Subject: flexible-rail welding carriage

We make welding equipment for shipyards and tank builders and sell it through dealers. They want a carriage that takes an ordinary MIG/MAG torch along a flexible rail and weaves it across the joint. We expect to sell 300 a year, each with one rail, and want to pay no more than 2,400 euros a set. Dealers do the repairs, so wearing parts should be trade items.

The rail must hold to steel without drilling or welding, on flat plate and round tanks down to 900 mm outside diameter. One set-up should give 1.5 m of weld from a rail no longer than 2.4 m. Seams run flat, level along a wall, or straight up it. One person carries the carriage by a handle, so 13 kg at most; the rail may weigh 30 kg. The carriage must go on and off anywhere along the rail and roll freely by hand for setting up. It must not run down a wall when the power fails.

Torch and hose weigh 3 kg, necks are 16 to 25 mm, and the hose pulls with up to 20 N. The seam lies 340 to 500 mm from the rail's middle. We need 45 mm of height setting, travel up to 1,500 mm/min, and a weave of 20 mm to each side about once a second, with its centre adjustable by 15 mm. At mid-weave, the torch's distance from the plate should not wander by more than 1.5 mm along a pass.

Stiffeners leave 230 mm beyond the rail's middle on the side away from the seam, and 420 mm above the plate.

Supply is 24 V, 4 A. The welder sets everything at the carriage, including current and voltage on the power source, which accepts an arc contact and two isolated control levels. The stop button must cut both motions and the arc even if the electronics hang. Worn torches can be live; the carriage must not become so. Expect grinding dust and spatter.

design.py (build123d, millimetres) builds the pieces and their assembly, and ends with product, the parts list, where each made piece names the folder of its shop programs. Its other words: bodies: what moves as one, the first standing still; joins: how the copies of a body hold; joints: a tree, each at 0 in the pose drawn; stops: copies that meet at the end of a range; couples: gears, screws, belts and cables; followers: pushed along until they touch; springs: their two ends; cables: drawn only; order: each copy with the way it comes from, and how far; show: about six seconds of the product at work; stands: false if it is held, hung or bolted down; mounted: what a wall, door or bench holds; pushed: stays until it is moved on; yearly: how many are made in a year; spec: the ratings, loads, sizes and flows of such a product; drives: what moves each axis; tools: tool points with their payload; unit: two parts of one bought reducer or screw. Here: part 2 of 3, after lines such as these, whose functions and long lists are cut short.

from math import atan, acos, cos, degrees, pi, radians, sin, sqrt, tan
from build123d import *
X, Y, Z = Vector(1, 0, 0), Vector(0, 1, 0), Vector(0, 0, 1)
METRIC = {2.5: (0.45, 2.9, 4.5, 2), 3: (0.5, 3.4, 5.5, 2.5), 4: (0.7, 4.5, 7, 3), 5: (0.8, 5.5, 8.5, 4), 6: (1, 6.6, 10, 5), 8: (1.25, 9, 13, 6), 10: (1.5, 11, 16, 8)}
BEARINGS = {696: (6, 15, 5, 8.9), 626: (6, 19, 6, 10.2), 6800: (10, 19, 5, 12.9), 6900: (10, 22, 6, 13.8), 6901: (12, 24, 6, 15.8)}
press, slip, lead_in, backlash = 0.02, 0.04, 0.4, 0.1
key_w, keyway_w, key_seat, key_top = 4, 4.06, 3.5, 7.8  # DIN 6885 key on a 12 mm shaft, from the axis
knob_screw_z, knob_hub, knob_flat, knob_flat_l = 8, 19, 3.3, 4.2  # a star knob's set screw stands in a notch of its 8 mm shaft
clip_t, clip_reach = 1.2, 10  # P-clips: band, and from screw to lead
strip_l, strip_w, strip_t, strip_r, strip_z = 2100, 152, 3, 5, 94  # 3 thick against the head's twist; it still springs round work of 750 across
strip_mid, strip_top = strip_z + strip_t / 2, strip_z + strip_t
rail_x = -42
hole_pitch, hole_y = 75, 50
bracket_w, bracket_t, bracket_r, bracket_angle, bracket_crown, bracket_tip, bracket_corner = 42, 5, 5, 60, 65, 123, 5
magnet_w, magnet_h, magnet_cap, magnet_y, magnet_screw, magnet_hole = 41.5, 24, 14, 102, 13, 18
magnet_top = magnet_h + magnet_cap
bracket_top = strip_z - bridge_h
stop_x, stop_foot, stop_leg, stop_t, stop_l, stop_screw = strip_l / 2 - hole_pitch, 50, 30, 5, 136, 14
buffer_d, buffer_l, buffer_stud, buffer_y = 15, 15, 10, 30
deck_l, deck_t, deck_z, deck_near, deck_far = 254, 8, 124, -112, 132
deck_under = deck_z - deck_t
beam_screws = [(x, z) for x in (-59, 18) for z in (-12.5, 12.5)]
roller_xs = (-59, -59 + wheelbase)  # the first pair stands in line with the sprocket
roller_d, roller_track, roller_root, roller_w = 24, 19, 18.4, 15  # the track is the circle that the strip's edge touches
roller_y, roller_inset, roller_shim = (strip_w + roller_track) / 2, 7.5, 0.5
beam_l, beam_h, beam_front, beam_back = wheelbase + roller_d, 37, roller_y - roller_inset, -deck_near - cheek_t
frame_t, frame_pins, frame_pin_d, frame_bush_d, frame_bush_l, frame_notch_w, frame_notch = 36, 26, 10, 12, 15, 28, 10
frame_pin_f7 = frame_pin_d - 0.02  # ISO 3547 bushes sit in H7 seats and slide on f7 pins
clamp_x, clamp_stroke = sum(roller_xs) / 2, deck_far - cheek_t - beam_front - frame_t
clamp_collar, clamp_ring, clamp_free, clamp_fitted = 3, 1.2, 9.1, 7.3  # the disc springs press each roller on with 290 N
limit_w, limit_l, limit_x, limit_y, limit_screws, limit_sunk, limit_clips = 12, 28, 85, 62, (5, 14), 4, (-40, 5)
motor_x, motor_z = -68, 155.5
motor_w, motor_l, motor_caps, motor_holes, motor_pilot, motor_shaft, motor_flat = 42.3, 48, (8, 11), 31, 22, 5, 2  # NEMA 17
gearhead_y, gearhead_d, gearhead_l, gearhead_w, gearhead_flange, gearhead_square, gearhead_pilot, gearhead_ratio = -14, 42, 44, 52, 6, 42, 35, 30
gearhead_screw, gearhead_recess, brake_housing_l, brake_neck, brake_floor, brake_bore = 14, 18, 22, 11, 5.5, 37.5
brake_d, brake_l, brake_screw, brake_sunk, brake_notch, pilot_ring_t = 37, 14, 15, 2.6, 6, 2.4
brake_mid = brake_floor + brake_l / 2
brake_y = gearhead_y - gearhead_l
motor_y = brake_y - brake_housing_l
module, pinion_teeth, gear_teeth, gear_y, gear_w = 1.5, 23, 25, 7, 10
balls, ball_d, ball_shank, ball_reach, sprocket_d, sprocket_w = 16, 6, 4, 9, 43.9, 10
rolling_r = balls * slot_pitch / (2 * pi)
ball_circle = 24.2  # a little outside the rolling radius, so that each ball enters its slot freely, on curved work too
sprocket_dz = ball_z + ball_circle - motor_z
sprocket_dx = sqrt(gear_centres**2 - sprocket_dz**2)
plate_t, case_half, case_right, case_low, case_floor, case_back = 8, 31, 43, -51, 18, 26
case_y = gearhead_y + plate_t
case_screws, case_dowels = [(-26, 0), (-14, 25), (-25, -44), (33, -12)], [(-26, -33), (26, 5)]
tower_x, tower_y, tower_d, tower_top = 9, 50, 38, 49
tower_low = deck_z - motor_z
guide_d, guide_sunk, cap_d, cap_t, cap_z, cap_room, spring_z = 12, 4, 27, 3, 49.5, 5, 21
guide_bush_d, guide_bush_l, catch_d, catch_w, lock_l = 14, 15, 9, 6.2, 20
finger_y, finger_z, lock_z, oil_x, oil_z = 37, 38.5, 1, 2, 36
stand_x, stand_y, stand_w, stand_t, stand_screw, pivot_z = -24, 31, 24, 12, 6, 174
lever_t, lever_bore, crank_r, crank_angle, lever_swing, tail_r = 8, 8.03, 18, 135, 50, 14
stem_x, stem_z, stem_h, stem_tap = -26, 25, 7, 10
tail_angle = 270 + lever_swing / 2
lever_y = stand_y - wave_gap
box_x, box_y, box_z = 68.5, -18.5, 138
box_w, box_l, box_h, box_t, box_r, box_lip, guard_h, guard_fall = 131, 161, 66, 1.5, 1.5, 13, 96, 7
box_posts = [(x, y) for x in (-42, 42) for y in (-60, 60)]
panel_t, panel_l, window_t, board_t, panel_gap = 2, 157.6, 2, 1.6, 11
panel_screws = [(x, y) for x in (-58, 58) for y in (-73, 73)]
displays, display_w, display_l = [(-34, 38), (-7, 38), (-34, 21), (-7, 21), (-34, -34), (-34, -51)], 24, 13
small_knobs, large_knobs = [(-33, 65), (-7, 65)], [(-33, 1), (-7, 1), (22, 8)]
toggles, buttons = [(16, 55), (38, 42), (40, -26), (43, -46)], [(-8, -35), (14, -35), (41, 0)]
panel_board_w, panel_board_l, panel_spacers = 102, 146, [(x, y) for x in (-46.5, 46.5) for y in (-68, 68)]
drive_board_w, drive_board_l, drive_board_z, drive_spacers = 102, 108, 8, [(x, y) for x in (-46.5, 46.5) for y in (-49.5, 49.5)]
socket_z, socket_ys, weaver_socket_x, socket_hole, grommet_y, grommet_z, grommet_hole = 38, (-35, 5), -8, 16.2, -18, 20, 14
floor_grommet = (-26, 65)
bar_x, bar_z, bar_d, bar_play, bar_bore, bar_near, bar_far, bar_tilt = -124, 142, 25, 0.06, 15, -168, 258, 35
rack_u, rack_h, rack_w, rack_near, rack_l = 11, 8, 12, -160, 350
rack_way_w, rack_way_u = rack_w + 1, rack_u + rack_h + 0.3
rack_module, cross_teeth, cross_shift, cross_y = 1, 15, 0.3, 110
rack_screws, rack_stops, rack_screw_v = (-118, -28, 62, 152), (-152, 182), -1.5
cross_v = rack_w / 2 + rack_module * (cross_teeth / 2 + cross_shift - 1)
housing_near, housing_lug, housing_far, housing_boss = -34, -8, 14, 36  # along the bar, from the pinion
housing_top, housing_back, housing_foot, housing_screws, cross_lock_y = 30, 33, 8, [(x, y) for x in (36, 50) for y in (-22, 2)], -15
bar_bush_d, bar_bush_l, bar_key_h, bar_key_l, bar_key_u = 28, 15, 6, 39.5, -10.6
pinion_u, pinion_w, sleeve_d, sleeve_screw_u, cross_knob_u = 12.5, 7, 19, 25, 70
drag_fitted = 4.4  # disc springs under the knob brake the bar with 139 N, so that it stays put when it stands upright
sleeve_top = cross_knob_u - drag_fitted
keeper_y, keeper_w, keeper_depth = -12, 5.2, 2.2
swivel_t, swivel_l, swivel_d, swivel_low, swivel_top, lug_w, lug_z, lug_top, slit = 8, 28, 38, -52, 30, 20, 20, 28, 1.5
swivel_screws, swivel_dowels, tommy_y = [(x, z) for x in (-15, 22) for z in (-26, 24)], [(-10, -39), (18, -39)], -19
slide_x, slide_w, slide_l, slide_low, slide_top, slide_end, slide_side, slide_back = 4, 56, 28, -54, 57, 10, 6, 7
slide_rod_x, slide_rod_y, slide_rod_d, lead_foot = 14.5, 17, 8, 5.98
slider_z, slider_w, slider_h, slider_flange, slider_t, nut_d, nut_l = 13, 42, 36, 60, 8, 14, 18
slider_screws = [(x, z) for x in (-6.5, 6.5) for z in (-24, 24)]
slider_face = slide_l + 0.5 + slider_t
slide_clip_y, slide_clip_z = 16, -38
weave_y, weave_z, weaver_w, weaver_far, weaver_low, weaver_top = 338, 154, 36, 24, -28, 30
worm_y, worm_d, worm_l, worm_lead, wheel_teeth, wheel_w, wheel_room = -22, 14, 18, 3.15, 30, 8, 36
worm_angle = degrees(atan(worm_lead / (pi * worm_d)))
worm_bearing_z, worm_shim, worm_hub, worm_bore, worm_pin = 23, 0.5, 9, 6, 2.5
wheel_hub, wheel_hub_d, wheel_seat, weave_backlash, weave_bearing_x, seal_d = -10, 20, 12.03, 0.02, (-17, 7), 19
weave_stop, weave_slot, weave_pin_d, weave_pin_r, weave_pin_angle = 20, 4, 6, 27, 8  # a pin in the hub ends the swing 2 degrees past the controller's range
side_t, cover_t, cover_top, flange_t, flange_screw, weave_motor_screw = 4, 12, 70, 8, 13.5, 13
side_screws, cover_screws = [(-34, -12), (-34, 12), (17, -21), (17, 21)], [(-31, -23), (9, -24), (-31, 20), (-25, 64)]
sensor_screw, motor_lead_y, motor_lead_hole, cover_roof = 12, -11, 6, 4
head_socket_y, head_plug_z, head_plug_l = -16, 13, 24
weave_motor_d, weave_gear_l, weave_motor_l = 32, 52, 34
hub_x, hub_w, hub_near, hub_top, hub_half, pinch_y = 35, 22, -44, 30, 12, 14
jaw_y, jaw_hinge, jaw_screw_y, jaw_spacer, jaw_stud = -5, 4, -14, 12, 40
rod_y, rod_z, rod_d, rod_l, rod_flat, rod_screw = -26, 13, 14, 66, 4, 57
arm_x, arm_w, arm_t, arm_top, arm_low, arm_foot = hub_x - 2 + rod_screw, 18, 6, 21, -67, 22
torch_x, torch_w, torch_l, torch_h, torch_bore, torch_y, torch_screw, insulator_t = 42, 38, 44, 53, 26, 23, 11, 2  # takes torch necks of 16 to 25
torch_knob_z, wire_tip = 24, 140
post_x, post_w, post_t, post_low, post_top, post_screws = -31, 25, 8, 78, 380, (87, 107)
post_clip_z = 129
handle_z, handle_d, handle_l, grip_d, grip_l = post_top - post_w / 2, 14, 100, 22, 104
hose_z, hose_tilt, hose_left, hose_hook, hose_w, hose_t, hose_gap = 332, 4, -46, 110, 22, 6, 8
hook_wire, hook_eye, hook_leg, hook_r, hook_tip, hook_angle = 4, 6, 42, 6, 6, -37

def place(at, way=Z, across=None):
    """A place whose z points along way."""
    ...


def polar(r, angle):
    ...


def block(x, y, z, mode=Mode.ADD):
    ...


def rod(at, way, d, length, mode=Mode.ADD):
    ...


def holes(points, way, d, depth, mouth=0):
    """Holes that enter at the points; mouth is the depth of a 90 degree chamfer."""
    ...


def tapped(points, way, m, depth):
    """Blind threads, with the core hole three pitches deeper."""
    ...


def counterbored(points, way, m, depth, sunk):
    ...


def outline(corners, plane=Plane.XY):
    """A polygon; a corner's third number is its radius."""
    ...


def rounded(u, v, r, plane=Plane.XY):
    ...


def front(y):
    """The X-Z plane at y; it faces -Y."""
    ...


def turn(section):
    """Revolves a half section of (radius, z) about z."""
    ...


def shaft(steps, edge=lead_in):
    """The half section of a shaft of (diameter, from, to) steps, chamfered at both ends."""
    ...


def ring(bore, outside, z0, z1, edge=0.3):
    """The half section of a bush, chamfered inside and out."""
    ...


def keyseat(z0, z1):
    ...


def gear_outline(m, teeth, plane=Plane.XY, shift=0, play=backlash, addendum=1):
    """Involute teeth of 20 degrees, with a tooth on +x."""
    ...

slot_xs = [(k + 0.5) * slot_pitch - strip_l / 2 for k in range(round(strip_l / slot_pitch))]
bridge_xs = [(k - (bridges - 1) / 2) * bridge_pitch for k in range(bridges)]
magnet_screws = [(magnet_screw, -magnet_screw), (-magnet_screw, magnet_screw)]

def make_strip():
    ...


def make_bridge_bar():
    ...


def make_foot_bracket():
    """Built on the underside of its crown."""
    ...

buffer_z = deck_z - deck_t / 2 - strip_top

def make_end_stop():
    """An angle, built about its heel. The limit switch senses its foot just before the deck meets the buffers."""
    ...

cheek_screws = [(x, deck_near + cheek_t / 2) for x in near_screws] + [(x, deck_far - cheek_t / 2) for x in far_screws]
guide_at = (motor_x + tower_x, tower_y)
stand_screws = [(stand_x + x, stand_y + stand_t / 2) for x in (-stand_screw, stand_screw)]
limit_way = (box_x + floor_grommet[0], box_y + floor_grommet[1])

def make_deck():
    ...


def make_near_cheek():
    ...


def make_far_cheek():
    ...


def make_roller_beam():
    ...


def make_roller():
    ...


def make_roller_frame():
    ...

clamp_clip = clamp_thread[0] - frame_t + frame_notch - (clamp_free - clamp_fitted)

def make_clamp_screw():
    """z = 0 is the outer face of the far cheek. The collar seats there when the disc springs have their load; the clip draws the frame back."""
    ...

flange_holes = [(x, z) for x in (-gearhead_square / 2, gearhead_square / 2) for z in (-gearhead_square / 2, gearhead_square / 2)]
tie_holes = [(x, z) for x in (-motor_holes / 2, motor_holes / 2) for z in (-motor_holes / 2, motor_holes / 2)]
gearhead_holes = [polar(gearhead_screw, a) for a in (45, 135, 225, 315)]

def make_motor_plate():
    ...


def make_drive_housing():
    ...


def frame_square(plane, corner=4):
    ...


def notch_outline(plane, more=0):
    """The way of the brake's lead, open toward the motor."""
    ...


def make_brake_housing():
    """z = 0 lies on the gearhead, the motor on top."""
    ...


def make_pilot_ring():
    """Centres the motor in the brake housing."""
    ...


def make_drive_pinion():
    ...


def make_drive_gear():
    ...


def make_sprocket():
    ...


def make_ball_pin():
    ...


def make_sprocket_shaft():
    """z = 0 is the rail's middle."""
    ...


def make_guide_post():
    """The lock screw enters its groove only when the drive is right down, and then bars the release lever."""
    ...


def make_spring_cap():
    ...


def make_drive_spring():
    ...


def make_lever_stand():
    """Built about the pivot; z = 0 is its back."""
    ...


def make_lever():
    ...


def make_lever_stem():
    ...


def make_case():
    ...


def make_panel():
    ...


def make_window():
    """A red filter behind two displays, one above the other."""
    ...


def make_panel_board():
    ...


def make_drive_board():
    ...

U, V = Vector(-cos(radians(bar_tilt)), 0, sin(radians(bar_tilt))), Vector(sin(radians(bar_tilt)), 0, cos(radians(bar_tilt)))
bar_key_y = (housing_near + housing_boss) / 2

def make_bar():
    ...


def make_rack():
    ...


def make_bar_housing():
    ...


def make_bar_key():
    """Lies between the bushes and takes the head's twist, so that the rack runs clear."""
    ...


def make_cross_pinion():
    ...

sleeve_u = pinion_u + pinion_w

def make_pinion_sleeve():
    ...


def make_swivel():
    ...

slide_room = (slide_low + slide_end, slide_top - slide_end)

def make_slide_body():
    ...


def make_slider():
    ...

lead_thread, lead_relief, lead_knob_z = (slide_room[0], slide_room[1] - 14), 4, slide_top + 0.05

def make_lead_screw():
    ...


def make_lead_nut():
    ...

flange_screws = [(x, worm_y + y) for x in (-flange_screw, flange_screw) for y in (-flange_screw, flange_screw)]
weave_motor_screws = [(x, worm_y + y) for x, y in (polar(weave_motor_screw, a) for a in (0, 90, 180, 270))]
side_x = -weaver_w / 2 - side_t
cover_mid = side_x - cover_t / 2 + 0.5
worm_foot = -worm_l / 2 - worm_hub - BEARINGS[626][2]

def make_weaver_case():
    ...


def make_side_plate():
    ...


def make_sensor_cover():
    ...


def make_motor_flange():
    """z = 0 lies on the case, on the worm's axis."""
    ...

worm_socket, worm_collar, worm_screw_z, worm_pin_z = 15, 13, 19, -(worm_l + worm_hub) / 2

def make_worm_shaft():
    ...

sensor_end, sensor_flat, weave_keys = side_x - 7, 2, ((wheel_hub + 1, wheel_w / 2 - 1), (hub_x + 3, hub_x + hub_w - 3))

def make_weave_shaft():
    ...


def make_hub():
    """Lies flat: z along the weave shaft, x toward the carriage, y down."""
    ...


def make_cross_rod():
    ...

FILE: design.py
torch_screws = [(torch_x + x, arm_low + arm_foot / 2) for x in (-torch_screw, torch_screw)]


def make_torch_arm():
    """Built about its screw in the cross rod."""
    w, right = arm_w / 2, torch_x + torch_w / 2 + 2
    with BuildPart() as arm:
        extrude(outline([(-w, arm_top, w - 0.5), (-w, arm_low, 12), (right, arm_low, 3), (right, arm_low + arm_foot, 3), (w, arm_low + arm_foot, 6), (w, arm_top, w - 0.5)]), arm_t)
        with BuildSketch():
            SlotCenterPoint((0, -10), (0, arm_top - w), METRIC[6][1])
        extrude(amount=arm_t, mode=Mode.SUBTRACT)
        holes([(*p, 0) for p in torch_screws], Z, 8.2, arm_t)
    return arm.part


def make_insulator():
    with BuildPart() as plate:
        with BuildSketch():
            RectangleRounded(torch_w + 4, arm_foot + 8, 2)
            with GridLocations(2 * torch_screw, 0, 2, 1):
                Circle(METRIC[5][1] / 2, mode=Mode.SUBTRACT)
        extrude(amount=insulator_t)
    return plate.part


def make_insulating_bush():
    with BuildPart() as bush:
        turn([(2.6, 0.3 - arm_t), (3.7, 0.3 - arm_t), (3.95, 0.6 - arm_t), (3.95, 0), (7, 0), (7, 2.5), (6.5, 3), (2.6, 3)])
    return bush.part


def make_torch_clamp():
    """Its back lies on y = 0, its underside on z = 0."""
    w, r = torch_w / 2, torch_bore / 2
    with BuildPart() as clamp:
        extrude(outline([(-w, 0, 3), (w, 0, 3), (w, torch_h, w - 0.5), (-w, torch_h, w - 0.5)], front(torch_l)), torch_l)
        with BuildSketch() as vee:
            with Locations((0, torch_y)):
                Circle(r)
                Rectangle(r, r, align=Align.MAX, rotation=45)
            fillet(vee.vertices().sort_by(Axis.Y)[0], 7.5)
        extrude(amount=torch_h, mode=Mode.SUBTRACT)
        tapped([(x, 0, arm_foot / 2) for x in (-torch_screw, torch_screw)], Y, 5, 9.5)
        holes([(0, torch_l, torch_knob_z)], -Y, 8, torch_l - torch_y)
    return clamp.part


# ---- Post, handle and hose arm


def make_post():
    w = post_w / 2
    with BuildPart() as post:
        extrude(outline([(-w, 0, 2), (w, 0, 2), (w, post_top - post_low, w - 0.5), (-w, post_top - post_low, w - 0.5)]), post_t)
        holes([(0, z - post_low, 0) for z in post_screws], Z, METRIC[6][1], post_t)
        holes([(0, hose_z - post_low, 0)], Z, 6, post_t)
        holes([(0, handle_z - post_low, 0)], Z, 8.4, post_t)
        holes([(0, post_clip_z - post_low, 0)], Z, 4, post_t)
    return post.part


handle_thread = (-post_t - 8, -3)


def make_handle():
    with BuildPart() as handle:
        turn(shaft([(8, *handle_thread), (6.2, handle_thread[1], 0), (handle_d, 0, handle_l)], 0.8))
    return handle.part


def make_hose_arm():
    with BuildPart() as arm:
        extrude(rounded((hose_left, hose_hook + hose_w / 2), (-hose_w / 2, hose_w / 2), 6), hose_t)
        with BuildSketch():
            ends = (hose_left + 10, hose_hook - 18)
            SlotCenterPoint((sum(ends) / 2, 0), (ends[1], 0), 8.5)
        extrude(amount=hose_t, mode=Mode.SUBTRACT)
        holes([(hose_hook, 0, 0)], Z, METRIC[6][1], hose_t)
    return arm.part


def make_arm_spacer():
    with BuildPart() as spacer:
        turn(ring(METRIC[6][1], 18, 0, hose_gap, 0.5))
    return spacer.part


hook_wrap, hook_curl = 190, 130


def make_hook():
    """Built about its eye; the leg runs along +x."""
    with BuildPart() as hook:
        with BuildLine() as wire:
            eye = CenterArc((0, 0), hook_eye, 270 - hook_wrap, hook_wrap)
            leg = Line(eye @ 1, eye @ 1 + X * hook_leg)
            curl = JernArc(leg @ 1, X, hook_r, hook_curl)
            Line(curl @ 1, curl @ 1 + curl % 1 * hook_tip)
        with BuildSketch(Plane(eye @ 0, z_dir=eye % 0)):
            Circle(hook_wire / 2)
        sweep(path=wire.wire())
    return hook.part


# ---- Bought parts


def hexagon(across, z0, z1, mode=Mode.ADD):
    with BuildSketch(Plane.XY.offset(z0)) as section:
        RegularPolygon(across / 2, 6, major_radius=False)
    extrude(section.sketch, z1 - z0, mode=mode)


def shank(m, length):
    edge = min(0.12 * m, 0.6)
    return [(0, -length), (m / 2 - edge, -length), (m / 2, edge - length)]


def cap_screw(m, length):
    with BuildPart() as screw:
        r = METRIC[m][2] / 2
        turn([*shank(m, length), (m / 2, 0), (r, 0), (r, 0.9 * m), (0.9 * r, m), (0, m)])
        hexagon(METRIC[m][3], 0.45 * m, m, Mode.SUBTRACT)
    return screw.part


def button_screw(m, length):
    with BuildPart() as screw:
        turn([*shank(m, length), (m / 2, 0), (0.95 * m, 0), (0.95 * m, 0.08 * m), (0.75 * m, 0.55 * m, 0.5 * m), (0, 0.55 * m)])
        hexagon(METRIC[m][3] - 0.5 * (1 + (m > 3)), 0.1 * m, m, Mode.SUBTRACT)
    return screw.part


def flat_screw(m, length):
    with BuildPart() as screw:
        turn([*shank(m, length), (m / 2, -0.62 * m), (1.12 * m, 0), (0, 0)])
        hexagon(METRIC[m][3] - 0.5 * (1 + (m > 3)), -0.44 * m, 0, Mode.SUBTRACT)
    return screw.part


def set_screw(m, length):
    with BuildPart() as screw:
        turn([*shank(m, length), (m / 2, 0), (0, 0)])
        hexagon(m / 2, -0.39 * length, 0, Mode.SUBTRACT)
    return screw.part


def shoulder_screw():
    with BuildPart() as screw:  # ISO 7379
        turn(shaft([(6, -20, -10), (8 - press, -10, 0), (13, 0, 5.5)], 0.6))
        hexagon(4, 2.5, 5.5, Mode.SUBTRACT)
    return screw.part


def turned(section):
    with BuildPart() as part:
        turn(section)
    return part.part


def tube(bore, outside, length):
    return turned([(bore / 2, 0), (outside / 2, 0), (outside / 2, length), (bore / 2, length)])


def dowel(d, length):
    return turned(shaft([(d, 0, length)], d / 10))


def bearing(number):
    bore, outside, width, split = BEARINGS[number]
    return tube(bore, split, width), turned([(split / 2 + 0.1, 0.3), (outside / 2 - 1.2, 0.3), (outside / 2 - 1.2, 0), (outside / 2, 0), (outside / 2, width), (outside / 2 - 1.2, width), (outside / 2 - 1.2, width - 0.3), (split / 2 + 0.1, width - 0.3)])


def e_clip(groove, outside, thickness):
    with BuildPart() as clip:
        turn([(groove / 2, 0), (outside / 2, 0), (outside / 2, thickness), (groove / 2, thickness)])
        block((0, outside), (-0.42 * groove, 0.42 * groove), (0, thickness), Mode.SUBTRACT)
    return clip.part


def parallel_key(length):
    with BuildPart() as key:
        with BuildSketch(Plane.YZ.offset(key_seat)):
            SlotOverall(length, key_w, rotation=90)
        extrude(amount=key_w)
    return key.part


def wing_screw(m, length):
    half = [(0.8 * m, 0.45 * m), (2.5 * m, 1.7 * m, 0.3 * m), (2.3 * m, 2.6 * m, 0.4 * m), (1.3 * m, 2.5 * m, 0.3 * m), (0.7 * m, 1.2 * m)]
    with BuildPart() as screw:
        turn([(0, 0), (m, 0), (0.8 * m, 1.3 * m), (0, 1.3 * m)])
        extrude(outline(half + [(-x, *rest) for x, *rest in half[::-1]], Plane.XZ), 0.2 * m, both=True)
        rod((0, 0, 0), -Z, m, length)
    return screw.part


def dome_nut():
    with BuildPart() as nut:
        hexagon(13, 0, 6.4)
        turn([(0, 6.4), (6.15, 6.4), (6.15, 16, 6), (0, 16)])
        holes([(0, 0, 0)], Z, 8, 9.6)
    return nut.part


def star_knob(d, hub, bore=0, stud=None):
    """A lobed knob on a hub; with a bore, or with a stud of (thread, length)."""
    with BuildPart() as knob:
        turn([(0, 0), (8, 0), (8, hub - 2, 2), (d / 2, hub + 1.5, 1), (d / 2, hub + 10, 3), (d / 4, hub + 11), (0, hub + 11)])
        holes([(*polar(d / 2 + 3.5, a), hub - 2) for a in range(0, 360, 45)], Z, 11, 14)
        if stud:
            rod((0, 0, 0), -Z, *stud)
        else:
            holes([(0, 0, 0)], Z, bore, hub - 1)
        if bore == 8:
            holes([(8, 0, knob_screw_z)], -X, 4, 8)
    return knob.part


def tommy_screw(length, head, bar_d, ends):
    """ends: where the bar's two balls lie, from the axis."""
    with BuildPart() as screw:
        turn(shaft([(6, -length, 0), (10, 0, head)], 0.6))
        rod((ends[0], 0, head - 5), X, bar_d, ends[1] - ends[0])
        with Locations([(x, 0, head - 5) for x in ends]):
            Sphere(0.9 * bar_d)
    return screw.part


def disc_springs(bore, outside, thickness, count, length):
    """DIN 2093, in series and as fitted; the first disc stands on its rim."""
    a, b, h = bore / 2, outside / 2, length / count
    disc = [(b, 0), (b - 0.6, 0), (a, h - thickness), (a, h), (a + 0.6, h), (b, thickness)]
    with BuildPart() as stack:
        for k in range(count):
            turn([(r, k * h + (h - z if k % 2 else z)) for r, z in disc])
    return stack.part


def open_bush():
    """Lies along y, open toward the rack."""
    with BuildPart() as bush:
        rod((0, 0, 0), Y, bar_bush_d - slip, bar_bush_l)
        holes([(0, 0, 0)], Y, bar_d, bar_bush_l, 0.5)
        block((-rack_way_w / 2, rack_way_w / 2), (0, bar_bush_l), (0, bar_bush_d), Mode.SUBTRACT)
    return bush.part


def worm_set():
    """A worm of one start, right hand, whose groove crosses +x at z = 0, and its wheel."""
    root, tip, gap, wheel_module = worm_d / 2 - 1.25, worm_d / 2 + 1, 0.7, 1 / cos(radians(worm_angle))
    top = gap / 2 + (tip + 0.2 - root) * tan(radians(20))
    with BuildPart() as groove:
        sweep(outline([(root, -gap / 2), (tip + 0.2, -top), (tip + 0.2, top), (root, gap / 2)], Plane.XZ), Edge.make_helix(worm_lead, worm_lead, worm_d / 2), is_frenet=True)
    with BuildPart() as worm:
        turn(shaft([(11, -worm_l / 2 - worm_hub, -worm_l / 2), (2 * tip, -worm_l / 2, worm_l / 2)]))
        for k in range(-4, 4):
            add(Pos(0, 0, k * worm_lead) * groove.part, mode=Mode.SUBTRACT)
        holes([(0, 0, worm_l / 2)], -Z, worm_bore, worm_l + worm_hub)
        holes([(-tip, 0, worm_pin_z)], X, worm_pin, 2 * tip)
    twist = degrees(wheel_w * tan(radians(worm_angle)) / (wheel_module * wheel_teeth / 2))
    with BuildPart() as wheel:
        teeth = gear_outline(wheel_module, wheel_teeth, Plane.XY.offset(-wheel_w / 2).rotated((0, 0, -twist / 2)), play=weave_backlash, addendum=1.5)
        add(Solid.extrude_linear_with_rotation(teeth.face(), (0, 0, 0), (0, 0, wheel_w), twist))
        Torus(-worm_y, root + 0.25, mode=Mode.SUBTRACT)  # the throat
        rod((0, 0, wheel_hub), Z, wheel_hub_d, -wheel_hub)
        holes([(0, 0, wheel_w / 2)], -Z, 12, wheel_w / 2 - wheel_hub)
        block((0, key_top), (-key_w / 2, key_w / 2), (wheel_hub, wheel_w / 2), Mode.SUBTRACT)  # P9, tight on its key
    return worm.part, wheel.part


def grease_nipple():
    with BuildPart() as nipple:  # DIN 71412 A
        hexagon(7, 0, 3)
        turn([(0, -5.5), (3, -5.5), (3, 3), (2.3, 5), (3.25, 7.5, 1), (2, 10), (0, 10)])
    return nipple.part


def grip():
    r = grip_d / 2
    with BuildPart() as sleeve:
        turn([(6.8, 0), (r, 0, 2), (r, grip_l - 9), (r - 0.8, grip_l - 8), (r, grip_l - 7), (r - 1, grip_l, 4), (2, grip_l), (2, handle_l), (6.8, handle_l)])
        holes([(*polar(r + 0.4, a), 6) for a in range(15, 360, 30)], Z, 2, grip_l - 18)
    return sleeve.part


def ball_knob():
    with BuildPart() as knob:  # DIN 319
        with Locations((0, 0, 11.4)):
            Sphere(12.5)
        block((-13, 13), (-13, 13), (-2, 0), Mode.SUBTRACT)
        holes([(0, 0, 0)], Z, 6, 12)
    return knob.part


def hex_spacer(m, across, length, stud=0):
    with BuildPart() as spacer:
        hexagon(across, 0, length)
        if stud:
            rod((0, 0, 0), -Z, m, stud)
        holes([(0, 0, length)], -Z, m, 8 if stud else length)
    return spacer.part


def magnet():
    """A switchable magnet: pole block with its spindle, cap and knob."""
    square = rounded((-magnet_w / 2, magnet_w / 2), (-magnet_w / 2, magnet_w / 2), 2.5)
    with BuildPart() as poles:
        extrude(square, magnet_h)
        rod((0, 0, 0), Z, 8, magnet_top + bracket_t + 5)  # the spindle turns half a turn and has flats for its knob
        holes([(0, 0, magnet_top + bracket_t + 5)], -Z, 4, 8)
    with BuildPart() as cap:
        extrude(square, magnet_cap)
        holes([(0, 0, 0)], Z, 8, magnet_cap)
        holes([(*p, magnet_cap) for p in magnet_screws], -Z, 4, 9)
    with BuildPart() as knob:
        turn([(0, -bracket_t), (8, -bracket_t), (8, 0.5), (12, 0.5), (12, 3, 1), (0, 4)])
        extrude(rounded((-10, 21), (-4, 4), 3.5, Plane.XY.offset(0.5)), 6.5)
        holes([(0, 0, -bracket_t)], Z, 8 - press, bracket_t + 5)
        holes([(0, 0, 7)], -Z, METRIC[4][1], 2)
    return poles.part, cap.part, knob.part


def stepper():
    """NEMA 17; the front face lies on z = 0 and the shaft points to -z."""
    parts, (first, last) = [], (motor_caps[0], motor_l - motor_caps[1])
    for z0, z1, corner, bore in ((0, first, 4, 5.2), (first, last, 7, 22.4), (last, motor_l, 4, 5.2)):
        with BuildPart() as part:
            extrude(frame_square(Plane.XY.offset(z0), corner), z1 - z0)
            if not z0:
                rod((0, 0, 0), -Z, motor_pilot, 2)
            holes([(0, 0, motor_l)], -Z, bore, 2 * motor_l, 1.5)
            counterbored([(*p, motor_l) for p in tie_holes], -Z, 3, motor_l, 3.4)
        parts.append(part.part)
    with BuildPart() as rotor:
        turn(shaft([(motor_shaft, -32, first + 0.2), (22, first + 0.2, last - 0.2), (motor_shaft, last - 0.2, motor_l - 2)]))
        block((motor_flat, motor_shaft), (-motor_shaft, motor_shaft), (-32, -4), Mode.SUBTRACT)
    return *parts, rotor.part


def gearhead():
    """Case, input and output; the face lies on z = 0 and the shaft points to +z."""
    groove, rear, w = gear_y + gear_w - gearhead_y, -gearhead_l, gearhead_w / 2
    with BuildPart() as case:
        extrude(rounded((-w, w), (-w, w), 4), -gearhead_flange)
        turn(shaft([(gearhead_d, rear, -gearhead_flange - 3), (gearhead_d - 4, -gearhead_flange - 3, -1), (gearhead_pilot, -1, 3)]))
        room = [(0, rear), (gearhead_recess / 2, rear), (gearhead_recess / 2, rear + 2.5), (6.1, rear + 2.5), (6.1, -32), (16.2, -32), (16.2, -12), (7.55, -12), (7.55, 3), (0, 3)]
        revolve(outline(room, Plane.XZ), Axis.Z, mode=Mode.SUBTRACT)
        holes([(*p, 0) for p in flange_holes], -Z, METRIC[4][1], gearhead_flange)
        holes([(*p, rear) for p in gearhead_holes], Z, 3, 8)
    with BuildPart() as sun:  # its D bore takes the motor's shaft without a screw
        turn(shaft([(12, rear + 2.5, -31.8), (14, -31.8, -23.2)]))
        holes([(0, 0, rear + 2.5)], Z, motor_shaft + press, 9, 0.5)
        block((motor_flat + press / 2, 3.2), (-2.2, 2.2), (rear + 3, rear + 11.5))
    with BuildPart() as carrier:
        turn(shaft([(32, -23, -12.1), (15, -12.1, groove - gear_w), (12, groove - gear_w, groove), (10, groove, groove + 1.25), (12, groove + 1.25, groove + 3.5)]))
        keyseat(groove - gear_w + 1, groove - 1)
    return case.part, sun.part, carrier.part


def brake():
    """Body and hub, about their middle; the spline between hub and disc is left out."""
    with BuildPart() as body:
        turn(ring(12.2, brake_d, -brake_l / 2, brake_l / 2))
        counterbored([(0, y, brake_l / 2) for y in (-brake_screw, brake_screw)], -Z, 2.5, brake_l, brake_sunk)
    with BuildPart() as hub:
        turn(ring(motor_shaft + press, 12, 1 - brake_l / 2, brake_l / 2 - 1))
        holes([(0, 0, 0)], X, 3, 6)
    return body.part, hub.part


def notch_grommet():
    with BuildPart() as plug:
        extrude(notch_outline(Plane.YZ.offset(motor_w / 2), -0.05), brake_bore / 2 + 0.1 - motor_w / 2)
        extrude(notch_outline(Plane.YZ.offset(motor_w / 2), 1.5), 1.5)
        holes([(0, 0, brake_mid)], X, 3.1, motor_w)
    return plug.part


def limit_switch():
    """Hangs from z = 0; the lead leaves at x = 0, and it senses downward at the other end."""
    with BuildPart() as switch:
        extrude(rounded((0, limit_l), (-limit_w / 2, limit_w / 2), 1), -limit_w)
        counterbored([(x, 0, -limit_w) for x in limit_screws], Z, 3, limit_w, limit_sunk)
    return switch.part


def p_clip(d):
    """Its screw stands at the origin; the lead runs along y."""
    r = d / 2 + clip_t
    with BuildPart() as clip:
        extrude(rounded((-5, clip_reach), (-4.5, 4.5), 2), clip_t)
        with BuildSketch(Plane.XZ) as loop:
            with Locations((clip_reach, r)):
                Circle(r)
                Rectangle(r, r, align=Align.MAX)
        extrude(loop.sketch, 4.5, both=True)
        holes([(clip_reach, -4.5, r)], Y, d + 0.1, 9)
        holes([(0, 0, 0)], Z, METRIC[4][1], clip_t)
    return clip.part


def weave_gearmotor():
    """Gearhead, motor and output shaft; the face lies on z = 0 and the shaft points to -z."""
    with BuildPart() as gears:
        turn(shaft([(16, -2, 0), (weave_motor_d - 1, 0, weave_gear_l)]))
        holes([(0, 0, -2)], Z, 6.05, 12)
        holes([(0, 0, 10)], Z, 20.4, 8)
        holes([(x, y - worm_y, 0) for x, y in weave_motor_screws], Z, 3, 6)
    with BuildPart() as output:
        turn(shaft([(6, -22, 10.1), (20, 10.1, 17.9)]))
        block((-3, -2.5), (-3, 3), (-22, -8), Mode.SUBTRACT)
    with BuildPart() as motor:
        r = weave_motor_d / 2
        turn([(0, 0), (r, 0), (r - 1, weave_motor_l, 3), (r - 6, weave_motor_l), (r - 6.5, weave_motor_l - 1), (0, weave_motor_l - 1)])
        holes([(*polar(r + 0.2, a), 3) for a in range(0, 360, 30)], Z, 2.6, weave_motor_l - 9)
    return gears.part, motor.part, output.part


def weave_sensor():
    with BuildPart() as body:
        extrude(rounded((-5, 5), (-sensor_screw - 6.5, sensor_screw + 6.5), 4), 2)
        rod((0, 0, 0), Z, 22, 6)
        holes([(0, 0, 0)], Z, 9.1, 6)
        holes([(0, y, 0) for y in (-sensor_screw - 3, sensor_screw + 3)], Z, METRIC[2.5][1], 2)
    with BuildPart() as rotor:
        turn(ring(6, 9, 0.2, 5.8, 0.2))
        block((sensor_flat, 3.2), (-2.4, 2.4), (0.2, 5.8))
    return body.part, rotor.part


def control(across, bush, stem, height):
    """A potentiometer or switch that stands on the panel board."""
    with BuildPart() as part:
        block((-5, 5), (-across / 2, across / 2), (0, panel_gap))
        turn(shaft([(bush, 1, panel_gap + (6 if stem == 6 else 9)), (stem, panel_gap + (6 if stem == 6 else 9), height)], 0.3))
    return part.part


def panel_knob(d, height):
    with BuildPart() as knob:
        turn([(3.8, 0), (d / 2, 0), (d / 2 - 0.7, height, 1.5), (0, height), (0, 14), (3 - press / 2, 14), (3 - press / 2, 3.5), (3.8, 3.5)])
        holes([(*polar(d / 2 + 0.3, a), 3) for a in range(0, 360, 36)], Z, 2.6, height)
    return knob.part


def round_socket(pins):
    with BuildPart() as socket:  # GX16
        turn(shaft([(16, -11, 0), (19, 0, 1.5), (16, 1.5, 9)]))
        holes([(0, 0, 9)], -Z, 13, 7)
        for a in range(0, 360, 360 // pins):
            rod((*polar(3.8, a), 2), Z, 1.5, 6)
    return socket.part


def socket_nut():
    with BuildPart() as nut:
        hexagon(19, 0, 3)
        holes([(0, 0, 0)], Z, 16, 3)
    return nut.part


def head_connector():
    """M8 socket and angled plug; z = 0 is the face that the socket is screwed into."""
    with BuildPart() as socket:
        hexagon(10, 0, 2)
        turn(shaft([(8, -7, 2), (8, 2, 8)]))
        holes([(0, 0, -7)], Z, 5.2, 4)
    with BuildPart() as plug:
        turn([(4, 2.5), (5, 2.5), (5, 19, 2), (0, 19), (0, 8), (4, 8)])
        rod((0, 0, head_plug_z), X, 8, head_plug_l)
        holes([(head_plug_l, 0, head_plug_z)], -X, 5.1, 10)
    return socket.part, plug.part


def grommet(bore, hole, wall):
    a, b = bore / 2, hole / 2
    return turned([(a, -1.5), (b + 1, -1.5, 0.6), (b + 1, 0), (b, 0), (b, wall), (b + 1, wall), (b + 1, wall + 1.5, 0.6), (a, wall + 1.5)])


torch_tip, torch_stud, cross_lock_l, tilt_screw_l = 28, 25, 16, 20
torch_range = tuple(360 * (torch_l - torch_tip - out) / METRIC[8][0] for out in (torch_stud, -4))
lock_range, lock_open = (0, 360 * (tower_d - catch_d + 1) / 2 / METRIC[6][0]), 720
sprocket_at = Vector(motor_x + sprocket_dx, 0, motor_z + sprocket_dz)
height_range = (slide_room[0] + slider_h / 2 - slider_z, slide_room[1] - slider_h / 2 - slider_z)
travel_range = tuple(rail_x + side * (stop_x + stop_screw - stop_t - buffer_l - deck_l / 2) for side in (-1, 1))
box_at, head_at, weaver_at = Vector(box_x, box_y, box_z), Vector(bar_x, bar_far, bar_z), Vector(bar_x, weave_y, weave_z)
cross_at = Vector(bar_x, cross_y, bar_z) + V * cross_v
torch_at = weaver_at + Vector(arm_x + torch_x, rod_y - rod_flat + insulator_t, rod_z + arm_low)
roller_ats = [(x, y, strip_mid) for y in (-roller_y, roller_y) for x in roller_xs]
# One ball stands in the slot under the sprocket; the gears mesh to suit.
slot_off = min((rail_x + x - sprocket_at.X for x in slot_xs), key=abs)
gear_angle, centre_angle = degrees(slot_off / rolling_r) - 90, degrees(atan(sprocket_dz / sprocket_dx))
pinion_angle = centre_angle + (180 - gear_teeth * (gear_angle - centre_angle - 180)) / pinion_teeth

if __name__ == "__main__":
    deck, drive, box, head, weaver = Pos(0, 0, deck_z), Pos(motor_x, 0, motor_z), Pos(box_at), Pos(head_at), Pos(weaver_at)
    bar = place((bar_x, 0, bar_z), U, V)
    housing, cross = bar * Pos(0, cross_y, 0), bar * Pos(cross_v, cross_y, 0)
    bridge_places = [Pos(rail_x + x, 0, 0) for x in bridge_xs]
    feet = [p * Pos(0, y, 0) for p in bridge_places for y in (-magnet_y, magnet_y)]
    stops = [Pos(rail_x, 0, strip_top) * Rot(0, 0, a) * Pos(-stop_x - stop_screw, 0, 0) for a in (0, 180)]
    rollers = [Pos(p) for p in roller_ats]
    frame = place((clamp_x, beam_front + frame_t, strip_mid), -Y)
    clamp_knob = place((clamp_x, deck_far, strip_mid), Y)
    limits = [Pos(0, limit_y, deck_under) * Rot(0, 0, a) * Pos(limit_x, 0, 0) for a in (180, 0)]
    deck_clips = [place((x, limit_y + clip_reach, deck_under), -Z, -Y) for x in limit_clips]

    axle = place(sprocket_at, Y) * Rot(0, 0, -gear_angle)
    output = drive * place((0, 0, 0), Y) * Rot(0, 0, -pinion_angle)
    gear_face, brake_face, motor_face = drive * place((0, gearhead_y, 0), Y), drive * place((0, brake_y, 0), -Y), drive * place((0, motor_y, 0), -Y)
    tower = drive * Pos(tower_x, tower_y, 0)
    lever = place((stand_x, lever_y, pivot_z), -Y)
    stem = lever * place((stem_x, stem_z, lever_t / 2), Y)

    panel, controls = box * Pos(0, 0, box_h), box * Pos(0, 0, box_h - panel_gap)
    sockets = [*[box * place((box_w / 2, y, socket_z), X) for y in socket_ys], box * place((weaver_socket_x, box_l / 2, socket_z), Y)]

    lead = head * Pos(slide_x, slide_rod_y, 0)
    worm_axis = weaver * Pos(0, worm_y, 0) * Rot(0, 0, 90)
    weave_face = worm_axis * Pos(0, 0, weaver_top + flange_t)
    weave = weaver * place((0, 0, 0), X, -Y)
    sensor = weaver * place((side_x, 0, 0), -X, -Y)
    arm = weaver * place((arm_x, rod_y - rod_flat, rod_z), -Y)
    post = place((post_x, deck_far + post_t, 0), -Y)
    hose = place((post_x, deck_far - hose_gap, hose_z), -Y) * Rot(0, 0, hose_tilt)
    lead_clips = [place((post_x, deck_far + post_t, post_clip_z), Y, -Z), head * place((slide_x + slide_w / 2, slide_clip_y, slide_clip_z), X, -Z)]
    connector = weaver * place((cover_mid, head_socket_y, weaver_low), -Z)
    knobs = [clamp_knob * Pos(0, 0, clamp_collar), cross * Pos(0, 0, cross_knob_u), lead * Pos(0, 0, lead_knob_z)]
    rings = {number: bearing(number) for number in BEARINGS}
    seats = {
        696: [p * Pos(0, 0, z) for p in rollers for z in (-roller_w / 2, roller_w / 2 - BEARINGS[696][2])],
        6900: [axle * Pos(0, 0, y) for y in (case_y - 6, case_floor)],
        6901: [weave * Pos(0, 0, x) for x in weave_bearing_x],
    }
    poles, magnet_top_cap, magnet_knob = magnet()
    motor_front, motor_stack, motor_back, motor_rotor = stepper()
    gear_case, gear_input, gear_output = gearhead()
    brake_body, brake_hub = brake()
    weave_gears, weave_motor, weave_output = weave_gearmotor()
    sensor_body, sensor_rotor = weave_sensor()
    worm, worm_wheel = worm_set()
    head_socket, head_plug = head_connector()

    def at(piece, places):
        return [p * piece for p in places]

    assembly = Compound(children=[
        Pos(rail_x, 0, strip_z) * make_strip(),  # Strip-1
        *at(make_bridge_bar(), [p * Pos(0, 0, bracket_top) for p in bridge_places]),  # Bridge bar
        *at(make_foot_bracket(), [p * Pos(0, 0, bracket_top - bracket_t) for p in bridge_places]),  # Foot bracket
        *at(button_screw(5, 40), [p * Pos(0, y, strip_top) for p in bridge_places for y in (-hole_y, hole_y)]),  # Strip screw
        *at(poles, feet),  # Magnet block
        *at(magnet_top_cap, [p * Pos(0, 0, magnet_h) for p in feet]),  # Magnet cap
        *at(tube(17, 28, 0.4), [p * Pos(0, 0, magnet_top + bracket_t) for p in feet]),  # Magnet washer
        *at(magnet_knob, [p * Pos(0, 0, magnet_top + bracket_t) for p in feet]),  # Magnet knob
        *at(button_screw(4, 8), [p * Pos(0, 0, magnet_top + bracket_t + 7) for p in feet]),  # Magnet knob screw
        *at(flat_screw(4, 12), [p * Pos(*q, magnet_top + bracket_t) for p in feet for q in magnet_screws]),  # Magnet screw
        *at(make_end_stop(), stops),  # End stop
        *at(button_screw(5, 10), [p * place((stop_screw, y, -strip_t), -Z) for p in stops for y in (-hole_y, hole_y)]),  # End stop screw
        *at(turned([*shank(4, buffer_stud), (2, 0), (buffer_d / 2, 0), (buffer_d / 2, buffer_l, 1), (0, buffer_l)]), [p * place((stop_t, y, buffer_z), X) for p in stops for y in (-buffer_y, buffer_y)]),  # Buffer

        deck * make_deck(),  # Deck-1
        place((0, -beam_back, deck_under), -Y) * make_near_cheek(),  # Near cheek-1
        place((0, deck_far, deck_under), -Y) * make_far_cheek(),  # Far cheek-1
        *at(cap_screw(5, 20), [deck * Pos(*p, 0) for p in cheek_screws]),  # Cheek screw
        place((clamp_x, -beam_back, strip_mid), Y) * make_roller_beam(),  # Roller beam-1
        *at(make_roller(), rollers),  # Roller
        *at(rings[696][0], seats[696]),  # Roller bearing inner
        *at(rings[696][1], seats[696]),  # Roller bearing outer
        *at(tube(6.1, 8.5, roller_w - 2 * BEARINGS[696][2]), [p * Pos(0, 0, BEARINGS[696][2] - roller_w / 2) for p in rollers]),  # Roller spacer
        *at(tube(6.1, 8.5, roller_shim), [p * Pos(0, 0, z) for p in rollers for z in (-roller_w / 2 - roller_shim, roller_w / 2)]),  # Roller shim
        *at(dowel(6 - press / 2, 36), [p * Pos(0, 0, -18) for p in rollers]),  # Roller pin
        *at(flat_screw(5, 16), [place((x, deck_near, strip_mid + z), -Y) for x, z in beam_screws]),  # Beam screw
        frame * make_roller_frame(),  # Roller frame-1
        *at(tube(frame_pin_d + slip, frame_bush_d + press, frame_bush_l), [frame * Pos(x, 0, z) for z in (0, frame_t - frame_bush_l) for x in (-frame_pins, frame_pins)]),  # Frame bush
        *at(dowel(frame_pin_f7, 50), [clamp_knob * place((x, 0, 0), -Z) for x in (-frame_pins, frame_pins)]),  # Frame pin
        clamp_knob * make_clamp_screw(),  # Clamp screw-1
        frame * tube(8.05, 14, clamp_ring),  # Clamp ring-1
        frame * place((0, 0, clamp_ring + clamp_fitted), -Z) * disc_springs(8.2, 18, 0.8, 7, clamp_fitted),  # Clamp spring-1
        clamp_knob * Pos(0, 0, clamp_clip - 0.92) * Rot(0, 0, 270) * e_clip(7, 14, 0.9),  # Clamp clip-1
        *at(star_knob(40, knob_hub, 8), knobs),  # Star knob
        *at(set_screw(4, 4), [p * place((knob_flat + 4, 0, knob_screw_z), X) for p in knobs]),  # Knob set screw
        *at(limit_switch(), limits),  # Limit switch
        *at(cap_screw(3, 12), [p * place((x, 0, limit_sunk - limit_w), -Z) for p in limits for x in limit_screws]),  # Limit screw
        *at(p_clip(3), deck_clips),  # Deck clip
        *at(p_clip(5), lead_clips),  # Lead clip
        *at(button_screw(4, 6), [p * Pos(0, 0, clip_t) for p in deck_clips + lead_clips]),  # Clip screw
        Pos(*limit_way, deck_under) * grommet(8.1, grommet_hole, deck_t),  # Deck grommet-1

        drive * make_drive_housing(),  # Drive housing-1
        drive * make_motor_plate(),  # Motor plate-1
        *at(cap_screw(4, 35), [drive * place((x, case_back - 4.4, z), Y) for x, z in case_screws]),  # Plate screw
        *at(dowel(4, 12), [drive * place((x, case_y - 5, z), Y) for x, z in case_dowels]),  # Plate dowel
        axle * make_sprocket_shaft(),  # Sprocket shaft-1
        axle * make_sprocket(),  # Sprocket-1
        *at(make_ball_pin(), [axle * Rot(0, 0, k * 360 / balls) * place((ball_circle, 0, 0), X) for k in range(balls)]),  # Ball pin

        axle * Pos(0, 0, gear_y) * make_drive_gear(),  # Drive gear-1
        axle * Pos(0, 0, (gear_y + gear_w - sprocket_w / 2) / 2) * parallel_key(20),  # Sprocket key-1
        *at(tube(10.1, 13.8, 1), [axle * Pos(0, 0, y) for y in (case_y, case_floor - 1)]),  # Sprocket shim
        *at(rings[6900][0], seats[6900]),  # Sprocket bearing inner
        *at(rings[6900][1], seats[6900]),  # Sprocket bearing outer
        output * Pos(0, 0, gear_y) * make_drive_pinion(),  # Drive pinion-1
        output * Pos(0, 0, gear_y + gear_w / 2) * parallel_key(8),  # Pinion key-1
        output * Pos(0, 0, gear_y + gear_w) * e_clip(10, 20, 1.2),  # Pinion clip-1
        gear_face * gear_case,  # Gearhead case-1
        gear_face * gear_input,  # Gearhead input-1
        output * Pos(0, 0, gearhead_y) * gear_output,  # Gearhead output-1
        *at(cap_screw(4, 12), [gear_face * place((*p, -gearhead_flange), -Z) for p in flange_holes]),  # Gearhead screw
        brake_face * make_brake_housing(),  # Brake housing-1
        *at(cap_screw(3, 8), [brake_face * Pos(*p, brake_floor - 3.2) for p in gearhead_holes]),  # Brake housing screw
        brake_face * Pos(0, 0, brake_mid) * brake_body,  # Brake-1
        brake_face * Pos(0, 0, brake_mid) * brake_hub,  # Brake hub-1
        brake_face * place((motor_flat + 3, 0, brake_mid), X) * set_screw(3, 3),  # Brake set screw-1
        *at(cap_screw(2.5, 16), [brake_face * Pos(0, y, brake_floor + brake_l - brake_sunk) for y in (-brake_screw, brake_screw)]),  # Brake screw
        brake_face * notch_grommet(),  # Brake lead bush-1
        motor_face * place((0, 0, 0), -Z) * make_pilot_ring(),  # Pilot ring-1
        motor_face * motor_front,  # Travel motor front-1
        motor_face * motor_stack,  # Travel motor stator-1
        motor_face * motor_back,  # Travel motor back-1
        motor_face * motor_rotor,  # Travel motor rotor-1
        *at(cap_screw(3, 50), [motor_face * Pos(*p, motor_l - 3.4) for p in tie_holes]),  # Motor screw
        *at(tube(guide_d, guide_bush_d, guide_bush_l), [tower * Pos(0, 0, z) for z in (tower_low, spring_z - guide_bush_l)]),  # Guide bush
        tower * Pos(0, 0, tower_low - guide_sunk) * make_guide_post(),  # Guide post-1
        place((*guide_at, deck_under), -Z) * cap_screw(6, 16),  # Guide post screw-1
        tower * Pos(0, 0, spring_z) * make_drive_spring(),  # Drive spring-1
        tower * Pos(0, 0, cap_z) * make_spring_cap(),  # Spring cap-1
        drive * place((tower_x + tower_d / 2 - 10, finger_y, finger_z), X) * dowel(8, 35),  # Lift finger-1
        tower * place((-catch_d / 2 - lock_l, 0, lock_z), -X, Z) * tommy_screw(lock_l, 12, 4, (-14, 14)),  # Drive lock screw-1
        drive * place((oil_x, stand_y, oil_z), -Y) * button_screw(4, 6),  # Oil plug-1
        place((stand_x, stand_y + stand_t, pivot_z), -Y) * make_lever_stand(),  # Lever stand-1
        *at(cap_screw(5, 20), [place((*p, deck_under), -Z) for p in stand_screws]),  # Stand screw
        lever * make_lever(),  # Lever-1
        lever * Pos(0, 0, lever_t) * shoulder_screw(),  # Lever pivot-1
        lever * Pos(0, 0, -0.55) * tube(8.4, 16, 0.5),  # Lever wave washer-1
        lever * Pos(*polar(crank_r, crank_angle), lever_t - 20) * dowel(6, 20),  # Crank pin-1
        lever * Pos(*polar(tail_r, tail_angle), lever_t - 12) * dowel(4, 12),  # Lever stop pin-1
        stem * make_lever_stem(),  # Lever stem-1
        stem * Pos(0, 0, stem_h) * ball_knob(),  # Ball knob-1

        box * make_case(),  # Case-1
        *at(hex_spacer(4, 8, box_z - deck_z, 6), [box * Pos(*p, deck_z - box_z) for p in box_posts]),  # Box post
        *at(button_screw(4, 8), [box * Pos(*p, box_t) for p in box_posts]),  # Box screw
        *at(tube(3, 4.2, drive_board_z), [box * Pos(*p, 0) for p in drive_spacers]),  # Board standoff
        box * Pos(0, 0, drive_board_z) * make_drive_board(),  # Drive board-1
        *at(button_screw(3, 6), [box * Pos(*p, drive_board_z + board_t) for p in drive_spacers]),  # Drive board screw
        *at(turned([(1.5, -0.9), (2.1, -0.9), (2.1, 0), (3.15, 0), (3.15, 1.5), (1.5, 1.5)]), [box * place((*p, box_h - box_t), -Z) for p in panel_screws]),  # Panel nut
        sockets[0] * round_socket(2),  # Supply socket-1
        sockets[1] * round_socket(6),  # Welder socket-1
        sockets[2] * round_socket(5),  # Weaver socket-1
        *at(socket_nut(), [p * Pos(0, 0, -box_t - 3) for p in sockets]),  # Socket nut
        sockets[2] * turned([(8, 2), (9.2, 2), (9.2, 13), (8, 13), (8, 28), (4.5, 38), (2.6, 38), (2.6, 9), (8, 9)]),  # Weaver plug-1
        *at(grommet(8.1, grommet_hole, box_t), [box * place((-box_w / 2, grommet_y, grommet_z), X), box * Pos(*floor_grommet, 0)]),  # Box grommet
        panel * make_panel(),  # Panel-1
        *at(button_screw(3, 6), [panel * Pos(*p, panel_t) for p in panel_screws]),  # Panel screw
        *at(make_window(), [panel * Pos((Vector(displays[a]) + Vector(displays[b])) / 2 - Z * window_t) for a, b in ((0, 2), (1, 3), (4, 5))]),  # Window
        controls * Pos(0, 0, -board_t) * make_panel_board(),  # Panel board-1
        *at(hex_spacer(3, 5.5, panel_gap), [controls * Pos(*p, 0) for p in panel_spacers]),  # Panel spacer
        *at(button_screw(3, 6), [panel * Pos(*p, panel_t) for p in panel_spacers]),  # Spacer screw
        *at(button_screw(3, 6), [controls * place((*p, -board_t), -Z) for p in panel_spacers]),  # Panel board screw
        *at(control(11, 7, 6, 28), [controls * Pos(*p, 0) for p in small_knobs + large_knobs]),  # Potentiometer
        *at(panel_knob(14, 16), [panel * Pos(*p, panel_t + 1) for p in small_knobs]),  # Small knob
        *at(panel_knob(17, 20), [panel * Pos(*p, panel_t + 1) for p in large_knobs]),  # Large knob
        *at(control(13, 6, 3, 29), [controls * Pos(*p, 0) for p in toggles]),  # Toggle switch
        *at(turned(ring(6, 12, 0, 7, 0.6)), [panel * Pos(*p, panel_t) for p in toggles]),  # Toggle nut
        *at(turned([(1.5, 0), (6, 0), (6, 3, 2), (2.8, 7), (2.5, 11, 2), (0, 11), (0, 9), (1.5, 9)]), [panel * Pos(*p, panel_t + 7) for p in toggles]),  # Toggle boot
        *at(control(10, 7, 4, 26.5), [controls * Pos(*p, 0) for p in buttons[1:]]),  # Push button
        controls * Pos(*buttons[0], 0) * control(10, 7, 4, 26.5),  # Stop button-1
        *at(turned(ring(7, 13, 0, 7, 0.6)), [panel * Pos(*p, panel_t) for p in buttons]),  # Button nut
        *at(turned([(2 - press / 2, 0), (6, 0), (6, 6, 2), (0, 6), (0, 3.5), (2 - press / 2, 3.5)]), [panel * Pos(*p, panel_t + 10) for p in buttons]),  # Button cap

        housing * make_bar_housing(),  # Bar housing-1
        *at(cap_screw(5, 14), [deck * Pos(bar_x + x, cross_y + y, housing_foot) for x, y in housing_screws]),  # Housing screw
        *at(open_bush(), [housing * Pos(0, y, 0) for y in (housing_near, housing_boss - bar_bush_l)]),  # Bar bush
        housing * Pos(0, bar_key_y, bar_key_u) * make_bar_key(),  # Bar key-1
        bar * make_bar(),  # Bar-1
        bar * Pos(0, 0, rack_u) * make_rack(),  # Rack-1
        *at(flat_screw(3, 12), [bar * Pos(rack_screw_v, y, rack_u + rack_h) for y in rack_screws]),  # Rack screw
        *at(cap_screw(5, 12), [bar * Pos(rack_screw_v, y, rack_u + rack_h) for y in rack_stops]),  # Rack stop screw
        cross * Pos(0, 0, pinion_u) * make_cross_pinion(),  # Cross pinion-1
        cross * Pos(0, 0, sleeve_u) * make_pinion_sleeve(),  # Pinion sleeve-1
        cross * place((sleeve_d / 2 + 10 - press, 0, sleeve_screw_u), X) * set_screw(4, 10),  # Sleeve set screw-1
        cross * Pos(0, 0, sleeve_top) * disc_springs(8.2, 16, 0.9, 4, drag_fitted),  # Drag spring-1
        housing * place(((bar_play - bar_d) / 2 - cross_lock_l, cross_lock_y, 0), -X) * wing_screw(5, cross_lock_l),  # Cross lock screw-1

        head * make_swivel(),  # Swivel-1
        head * place((lug_w / 2, tommy_y, lug_z), X, Z) * tommy_screw(tilt_screw_l, 36, 5, (-12, 32)),  # Tilt clamp screw-1
        head * place((0, keeper_y, -bar_d / 2 + 2 - 8), -Z) * set_screw(5, 8),  # Keeper screw-1
        *at(cap_screw(5, 14), [head * place((x, -swivel_t, z), -Y) for x, z in swivel_screws]),  # Swivel screw
        *at(dowel(4, 12), [head * place((x, -6, z), Y) for x, z in swivel_dowels]),  # Swivel dowel
        head * Pos(slide_x, 0, 0) * make_slide_body(),  # Slide body-1
        *at(dowel(slide_rod_d, 110), [lead * Pos(x, 0, slide_low + 0.5) for x in (-slide_rod_x, slide_rod_x)]),  # Slide rod
        *at(set_screw(4, 6), [lead * place((x, slide_rod_d / 2 + 6, slide_low + slide_end / 2), Y) for x in (-slide_rod_x, slide_rod_x)]),  # Rod set screw
        lead * make_lead_screw(),  # Lead screw-1
        lead * Pos(0, 0, slide_low - 0.85) * e_clip(5, 11, 0.7),  # Lead screw clip-1
        head * Pos(slide_x, 0, slider_z) * make_slider(),  # Slider-1
        lead * Pos(0, 0, slider_z - slider_h / 2) * make_lead_nut(),  # Lead nut-1
        *at(flat_screw(4, 16), [head * place((x, slider_face - slider_t, slider_z + z), -Y) for x, z in slider_screws]),  # Slider screw

        weaver * make_weaver_case(),  # Weaver case-1
        weaver * make_side_plate(),  # Side plate-1
        *at(flat_screw(3, 10), [weaver * place((side_x, *p), -X) for p in side_screws]),  # Side plate screw
        weaver * make_sensor_cover(),  # Sensor cover-1
        *at(cap_screw(3, 12), [weaver * place((side_x - cover_t + 3.4, *p), -X) for p in cover_screws]),  # Cover screw
        connector * head_socket,  # Head socket-1
        connector * head_plug,  # Head plug-1
        weaver * place((0, weaver_far, 0), Y) * grease_nipple(),  # Grease nipple-1
        weaver * place((cover_mid, motor_lead_y, cover_top), -Z) * grommet(3.6, motor_lead_hole, cover_roof),  # Cover grommet-1
        sensor * sensor_body,  # Weave sensor-1
        sensor * sensor_rotor,  # Weave sensor rotor-1
        *at(cap_screw(2.5, 6), [sensor * Pos(0, y, 2) for y in (-sensor_screw - 3, sensor_screw + 3)]),  # Sensor screw
        weaver * Pos(0, worm_y, weaver_top) * make_motor_flange(),  # Motor flange-1
        *at(cap_screw(3, 14), [weaver * Pos(*p, weaver_top + flange_t) for p in flange_screws]),  # Flange screw
        *at(cap_screw(3, 10), [weaver * place((*p, weaver_top + 3.3), -Z) for p in weave_motor_screws]),  # Weave motor screw
        weave_face * weave_gears,  # Weave gearhead-1
        weave_face * Pos(0, 0, weave_gear_l) * weave_motor,  # Weave motor-1
        weave_face * weave_output,  # Weave motor shaft-1
        worm_axis * make_worm_shaft(),  # Worm shaft-1
        worm_axis * worm,  # Worm-1
        worm_axis * place((-5, 0, worm_pin_z), X) * tube(worm_pin - 1, worm_pin, 10),  # Worm pin-1
        *at(tube(15, 18.9, worm_shim), [worm_axis * Pos(0, 0, z) for z in (worm_foot - worm_shim, worm_bearing_z + BEARINGS[6800][2])]),  # Worm shim
        worm_axis * place((-worm_collar / 2, 0, worm_screw_z), -X) * set_screw(3, 4),  # Worm set screw-1
        worm_axis * Pos(0, 0, worm_foot) * rings[626][0],  # Lower worm bearing inner-1
        worm_axis * Pos(0, 0, worm_foot) * rings[626][1],  # Lower worm bearing outer-1
        worm_axis * Pos(0, 0, worm_bearing_z) * rings[6800][0],  # Upper worm bearing inner-1
        worm_axis * Pos(0, 0, worm_bearing_z) * rings[6800][1],  # Upper worm bearing outer-1
        weave * make_weave_shaft(),  # Weave shaft-1
        weave * worm_wheel,  # Worm wheel-1
        weave * Pos(0, 0, sum(weave_keys[0]) / 2) * parallel_key(12),  # Wheel key-1
        weave * Pos(0, 0, wheel_hub - 1) * tube(12.1, 15.8, 1),  # Wheel shim-1
        *at(rings[6901][0], seats[6901]),  # Weave bearing inner
        *at(rings[6901][1], seats[6901]),  # Weave bearing outer
        weave * Pos(0, 0, weaver_w / 2 - 3) * turned([(6.4, 0), (seal_d / 2 + 0.1, 0), (seal_d / 2 + 0.1, 3), (6.4, 3), (5.7, 1)]),  # Weave seal-1
        weave * Pos(0, 0, hub_x) * make_hub(),  # Hub-1
        weave * Pos(0, 0, sum(weave_keys[1]) / 2) * parallel_key(16),  # Hub key-1
        weave * Pos(*polar(weave_pin_r, weave_pin_angle), weaver_w / 2 - weave_slot + 1) * dowel(weave_pin_d, 30),  # Weave stop pin-1
        weaver * Pos(hub_x + hub_w / 2, pinch_y, hub_half) * cap_screw(5, 20),  # Pinch screw-1
        weaver * Pos(hub_x + hub_w / 2, jaw_screw_y, hub_top) * tube(6.4, 14, jaw_spacer),  # Rod knob spacer-1
        weaver * Pos(hub_x + hub_w / 2, jaw_screw_y, hub_top + jaw_spacer) * star_knob(40, knob_hub, stud=(6, jaw_stud)),  # Rod knob-1
        weaver * place((arm_x - rod_screw, rod_y, rod_z), X, -Y) * make_cross_rod(),  # Cross rod-1
        arm * make_torch_arm(),  # Torch arm-1
        arm * Pos(0, 0, arm_t) * tube(6.4, 12, 1.6),  # Arm washer-1
        arm * Pos(0, 0, arm_t + 1.6) * cap_screw(6, 16),  # Arm screw-1
        arm * Pos(torch_x, torch_screws[0][1], -insulator_t) * make_insulator(),  # Insulator-1
        *at(make_insulating_bush(), [arm * Pos(*p, arm_t) for p in torch_screws]),  # Insulating bush
        *at(tube(5.3, 10, 1), [arm * Pos(*p, arm_t + 3) for p in torch_screws]),  # Bush washer
        *at(cap_screw(5, 20), [arm * Pos(*p, arm_t + 4) for p in torch_screws]),  # Torch clamp screw
        Pos(torch_at) * make_torch_clamp(),  # Torch clamp-1
        place(torch_at + (0, torch_tip + torch_stud, torch_knob_z), Y) * star_knob(32, 8, stud=(8, torch_stud)),  # Torch knob-1

        post * Pos(0, post_low, 0) * make_post(),  # Post-1
        *at(cap_screw(6, 16), [post * place((0, z, 0), -Z) for z in post_screws]),  # Post screw
        post * Pos(0, handle_z, post_t) * make_handle(),  # Handle-1
        post * place((0, handle_z, 0), -Z) * dome_nut(),  # Handle nut-1
        post * Pos(0, handle_z, post_t) * grip(),  # Grip-1
        hose * Pos(0, 0, -hose_gap) * make_arm_spacer(),  # Arm spacer-1
        hose * make_hose_arm(),  # Hose arm-1
        hose * Pos(0, 0, hose_t) * tube(6.4, 17, 3),  # Hose arm washer-1
        hose * Pos(0, 0, hose_t + 3) * cap_screw(6, 25),  # Hose arm screw-1
        hose * Pos(hose_hook, 0, hose_t + hook_wire / 2) * Rot(0, 0, hook_angle) * make_hook(),  # Hook-1
        hose * place((hose_hook, 0, 0), -Z) * cap_screw(6, 20),  # Hook screw-1
        hose * Pos(hose_hook, 0, hose_t + hook_wire) * star_knob(32, 12, 6),  # Hook knob-1
    ])


def n(name, *numbers):
    """Copies of a piece: the first, the first so many, or those from one number to another."""
    first, last = numbers if len(numbers) == 2 else (1, *(numbers or (1,)))
    return [f"{name}-{k}" for k in range(first, last + 1)]


def one(*names):
    return [name if name[-1].isdigit() else f"{name}-1" for name in names]


def made(name, material, finish, **more):
    return {name: {"folder": name.lower().replace(" ", "_"), "material": material, "finish": finish, **more}}


def standard(size, *names, **more):
    return {name: {"bought": size, **more} for name in names}


def unit(name, sold_as, material, finish, grams=None, *threads):
    return {name: {"bought": sold_as, "material": material, "finish": finish, **({"grams": grams} if grams else {}), **({"threads": list(threads)} if threads else {})}}


def thread(male, m, start, end, pitch=None):
    ends = [[0, 0, p] if isinstance(p, (int, float)) else list(p) for p in (start, end)]
    return {"male": male, "d": m, "pitch": pitch or METRIC[m][0], "from": ends[0], "to": ends[1]}


def put(copies, way=None, travel=60, **more):
    return {"put": one(copies) if isinstance(copies, str) else copies, **({"from": way, "travel": travel} if way else {}), **more}


def group(name, steps, way=None, travel=150, **more):
    return [{"group": name, "steps": steps}, put([f"@{name}"], way, travel, **more)]


def joint(name, kind, on, moves, at, axis, span=None, **more):
    return {"name": name, "type": kind, "on": on, "moves": moves, "at": at, "axis": axis, **({"range": span} if span else {}), **more}


def cable(d, finish, *points):
    return {"d": d, "finish": finish, "through": [list(p) for p in points]}


ALU, STEEL, PLATE, C45, TOUGH, STAINLESS, BRASS, BRONZE = "aluminium 6061-T6", "mild steel S235", "structural steel S355", "steel C45", "alloy steel 42CrMo4", "stainless steel 303", "brass C360", "phosphor bronze"
BLACK, DARK, SILVER, ZINC, PLASTIC = "#1c1c1e anodised", "#38383a anodised", "aluminium", "zinc steel", "black plastic"
YELLOW_ZINC = {"material": "steel", "finish": "brass"}  # yellow passivated zinc
MAGNET, STEPPER, GEARHEAD = "switchable magnet block 41.5 x 41.5, 680 N", "stepper motor NEMA 17, 0.55 N m, 1.5 A, 32 mm D shaft, through tie holes", "planetary gearbox 42 mm, 30:1, 15 N m, D bore input"
BRAKE, GEARMOTOR, SENSOR = "spring-applied brake 24 V 6 W, 0.32 N m", "geared DC motor 32 mm, 24 V 25 W, 300 rpm, 0.45 N m", "hollow-shaft Hall angle sensor 5 V, 12 bit over 90 degrees, PWM output, 6 mm D bore"
pin_ways = [Vector(cos(a), 0, sin(a)) for a in (radians(gear_angle - k * 360 / balls) for k in range(balls))]
pinion_way = Vector(cos(radians(pinion_angle)), 0, sin(radians(pinion_angle)))
lift = pivot_z + crank_r + 3 - (motor_z + finger_z - 4)
board_top = box_at + Z * (drive_board_z + board_t)
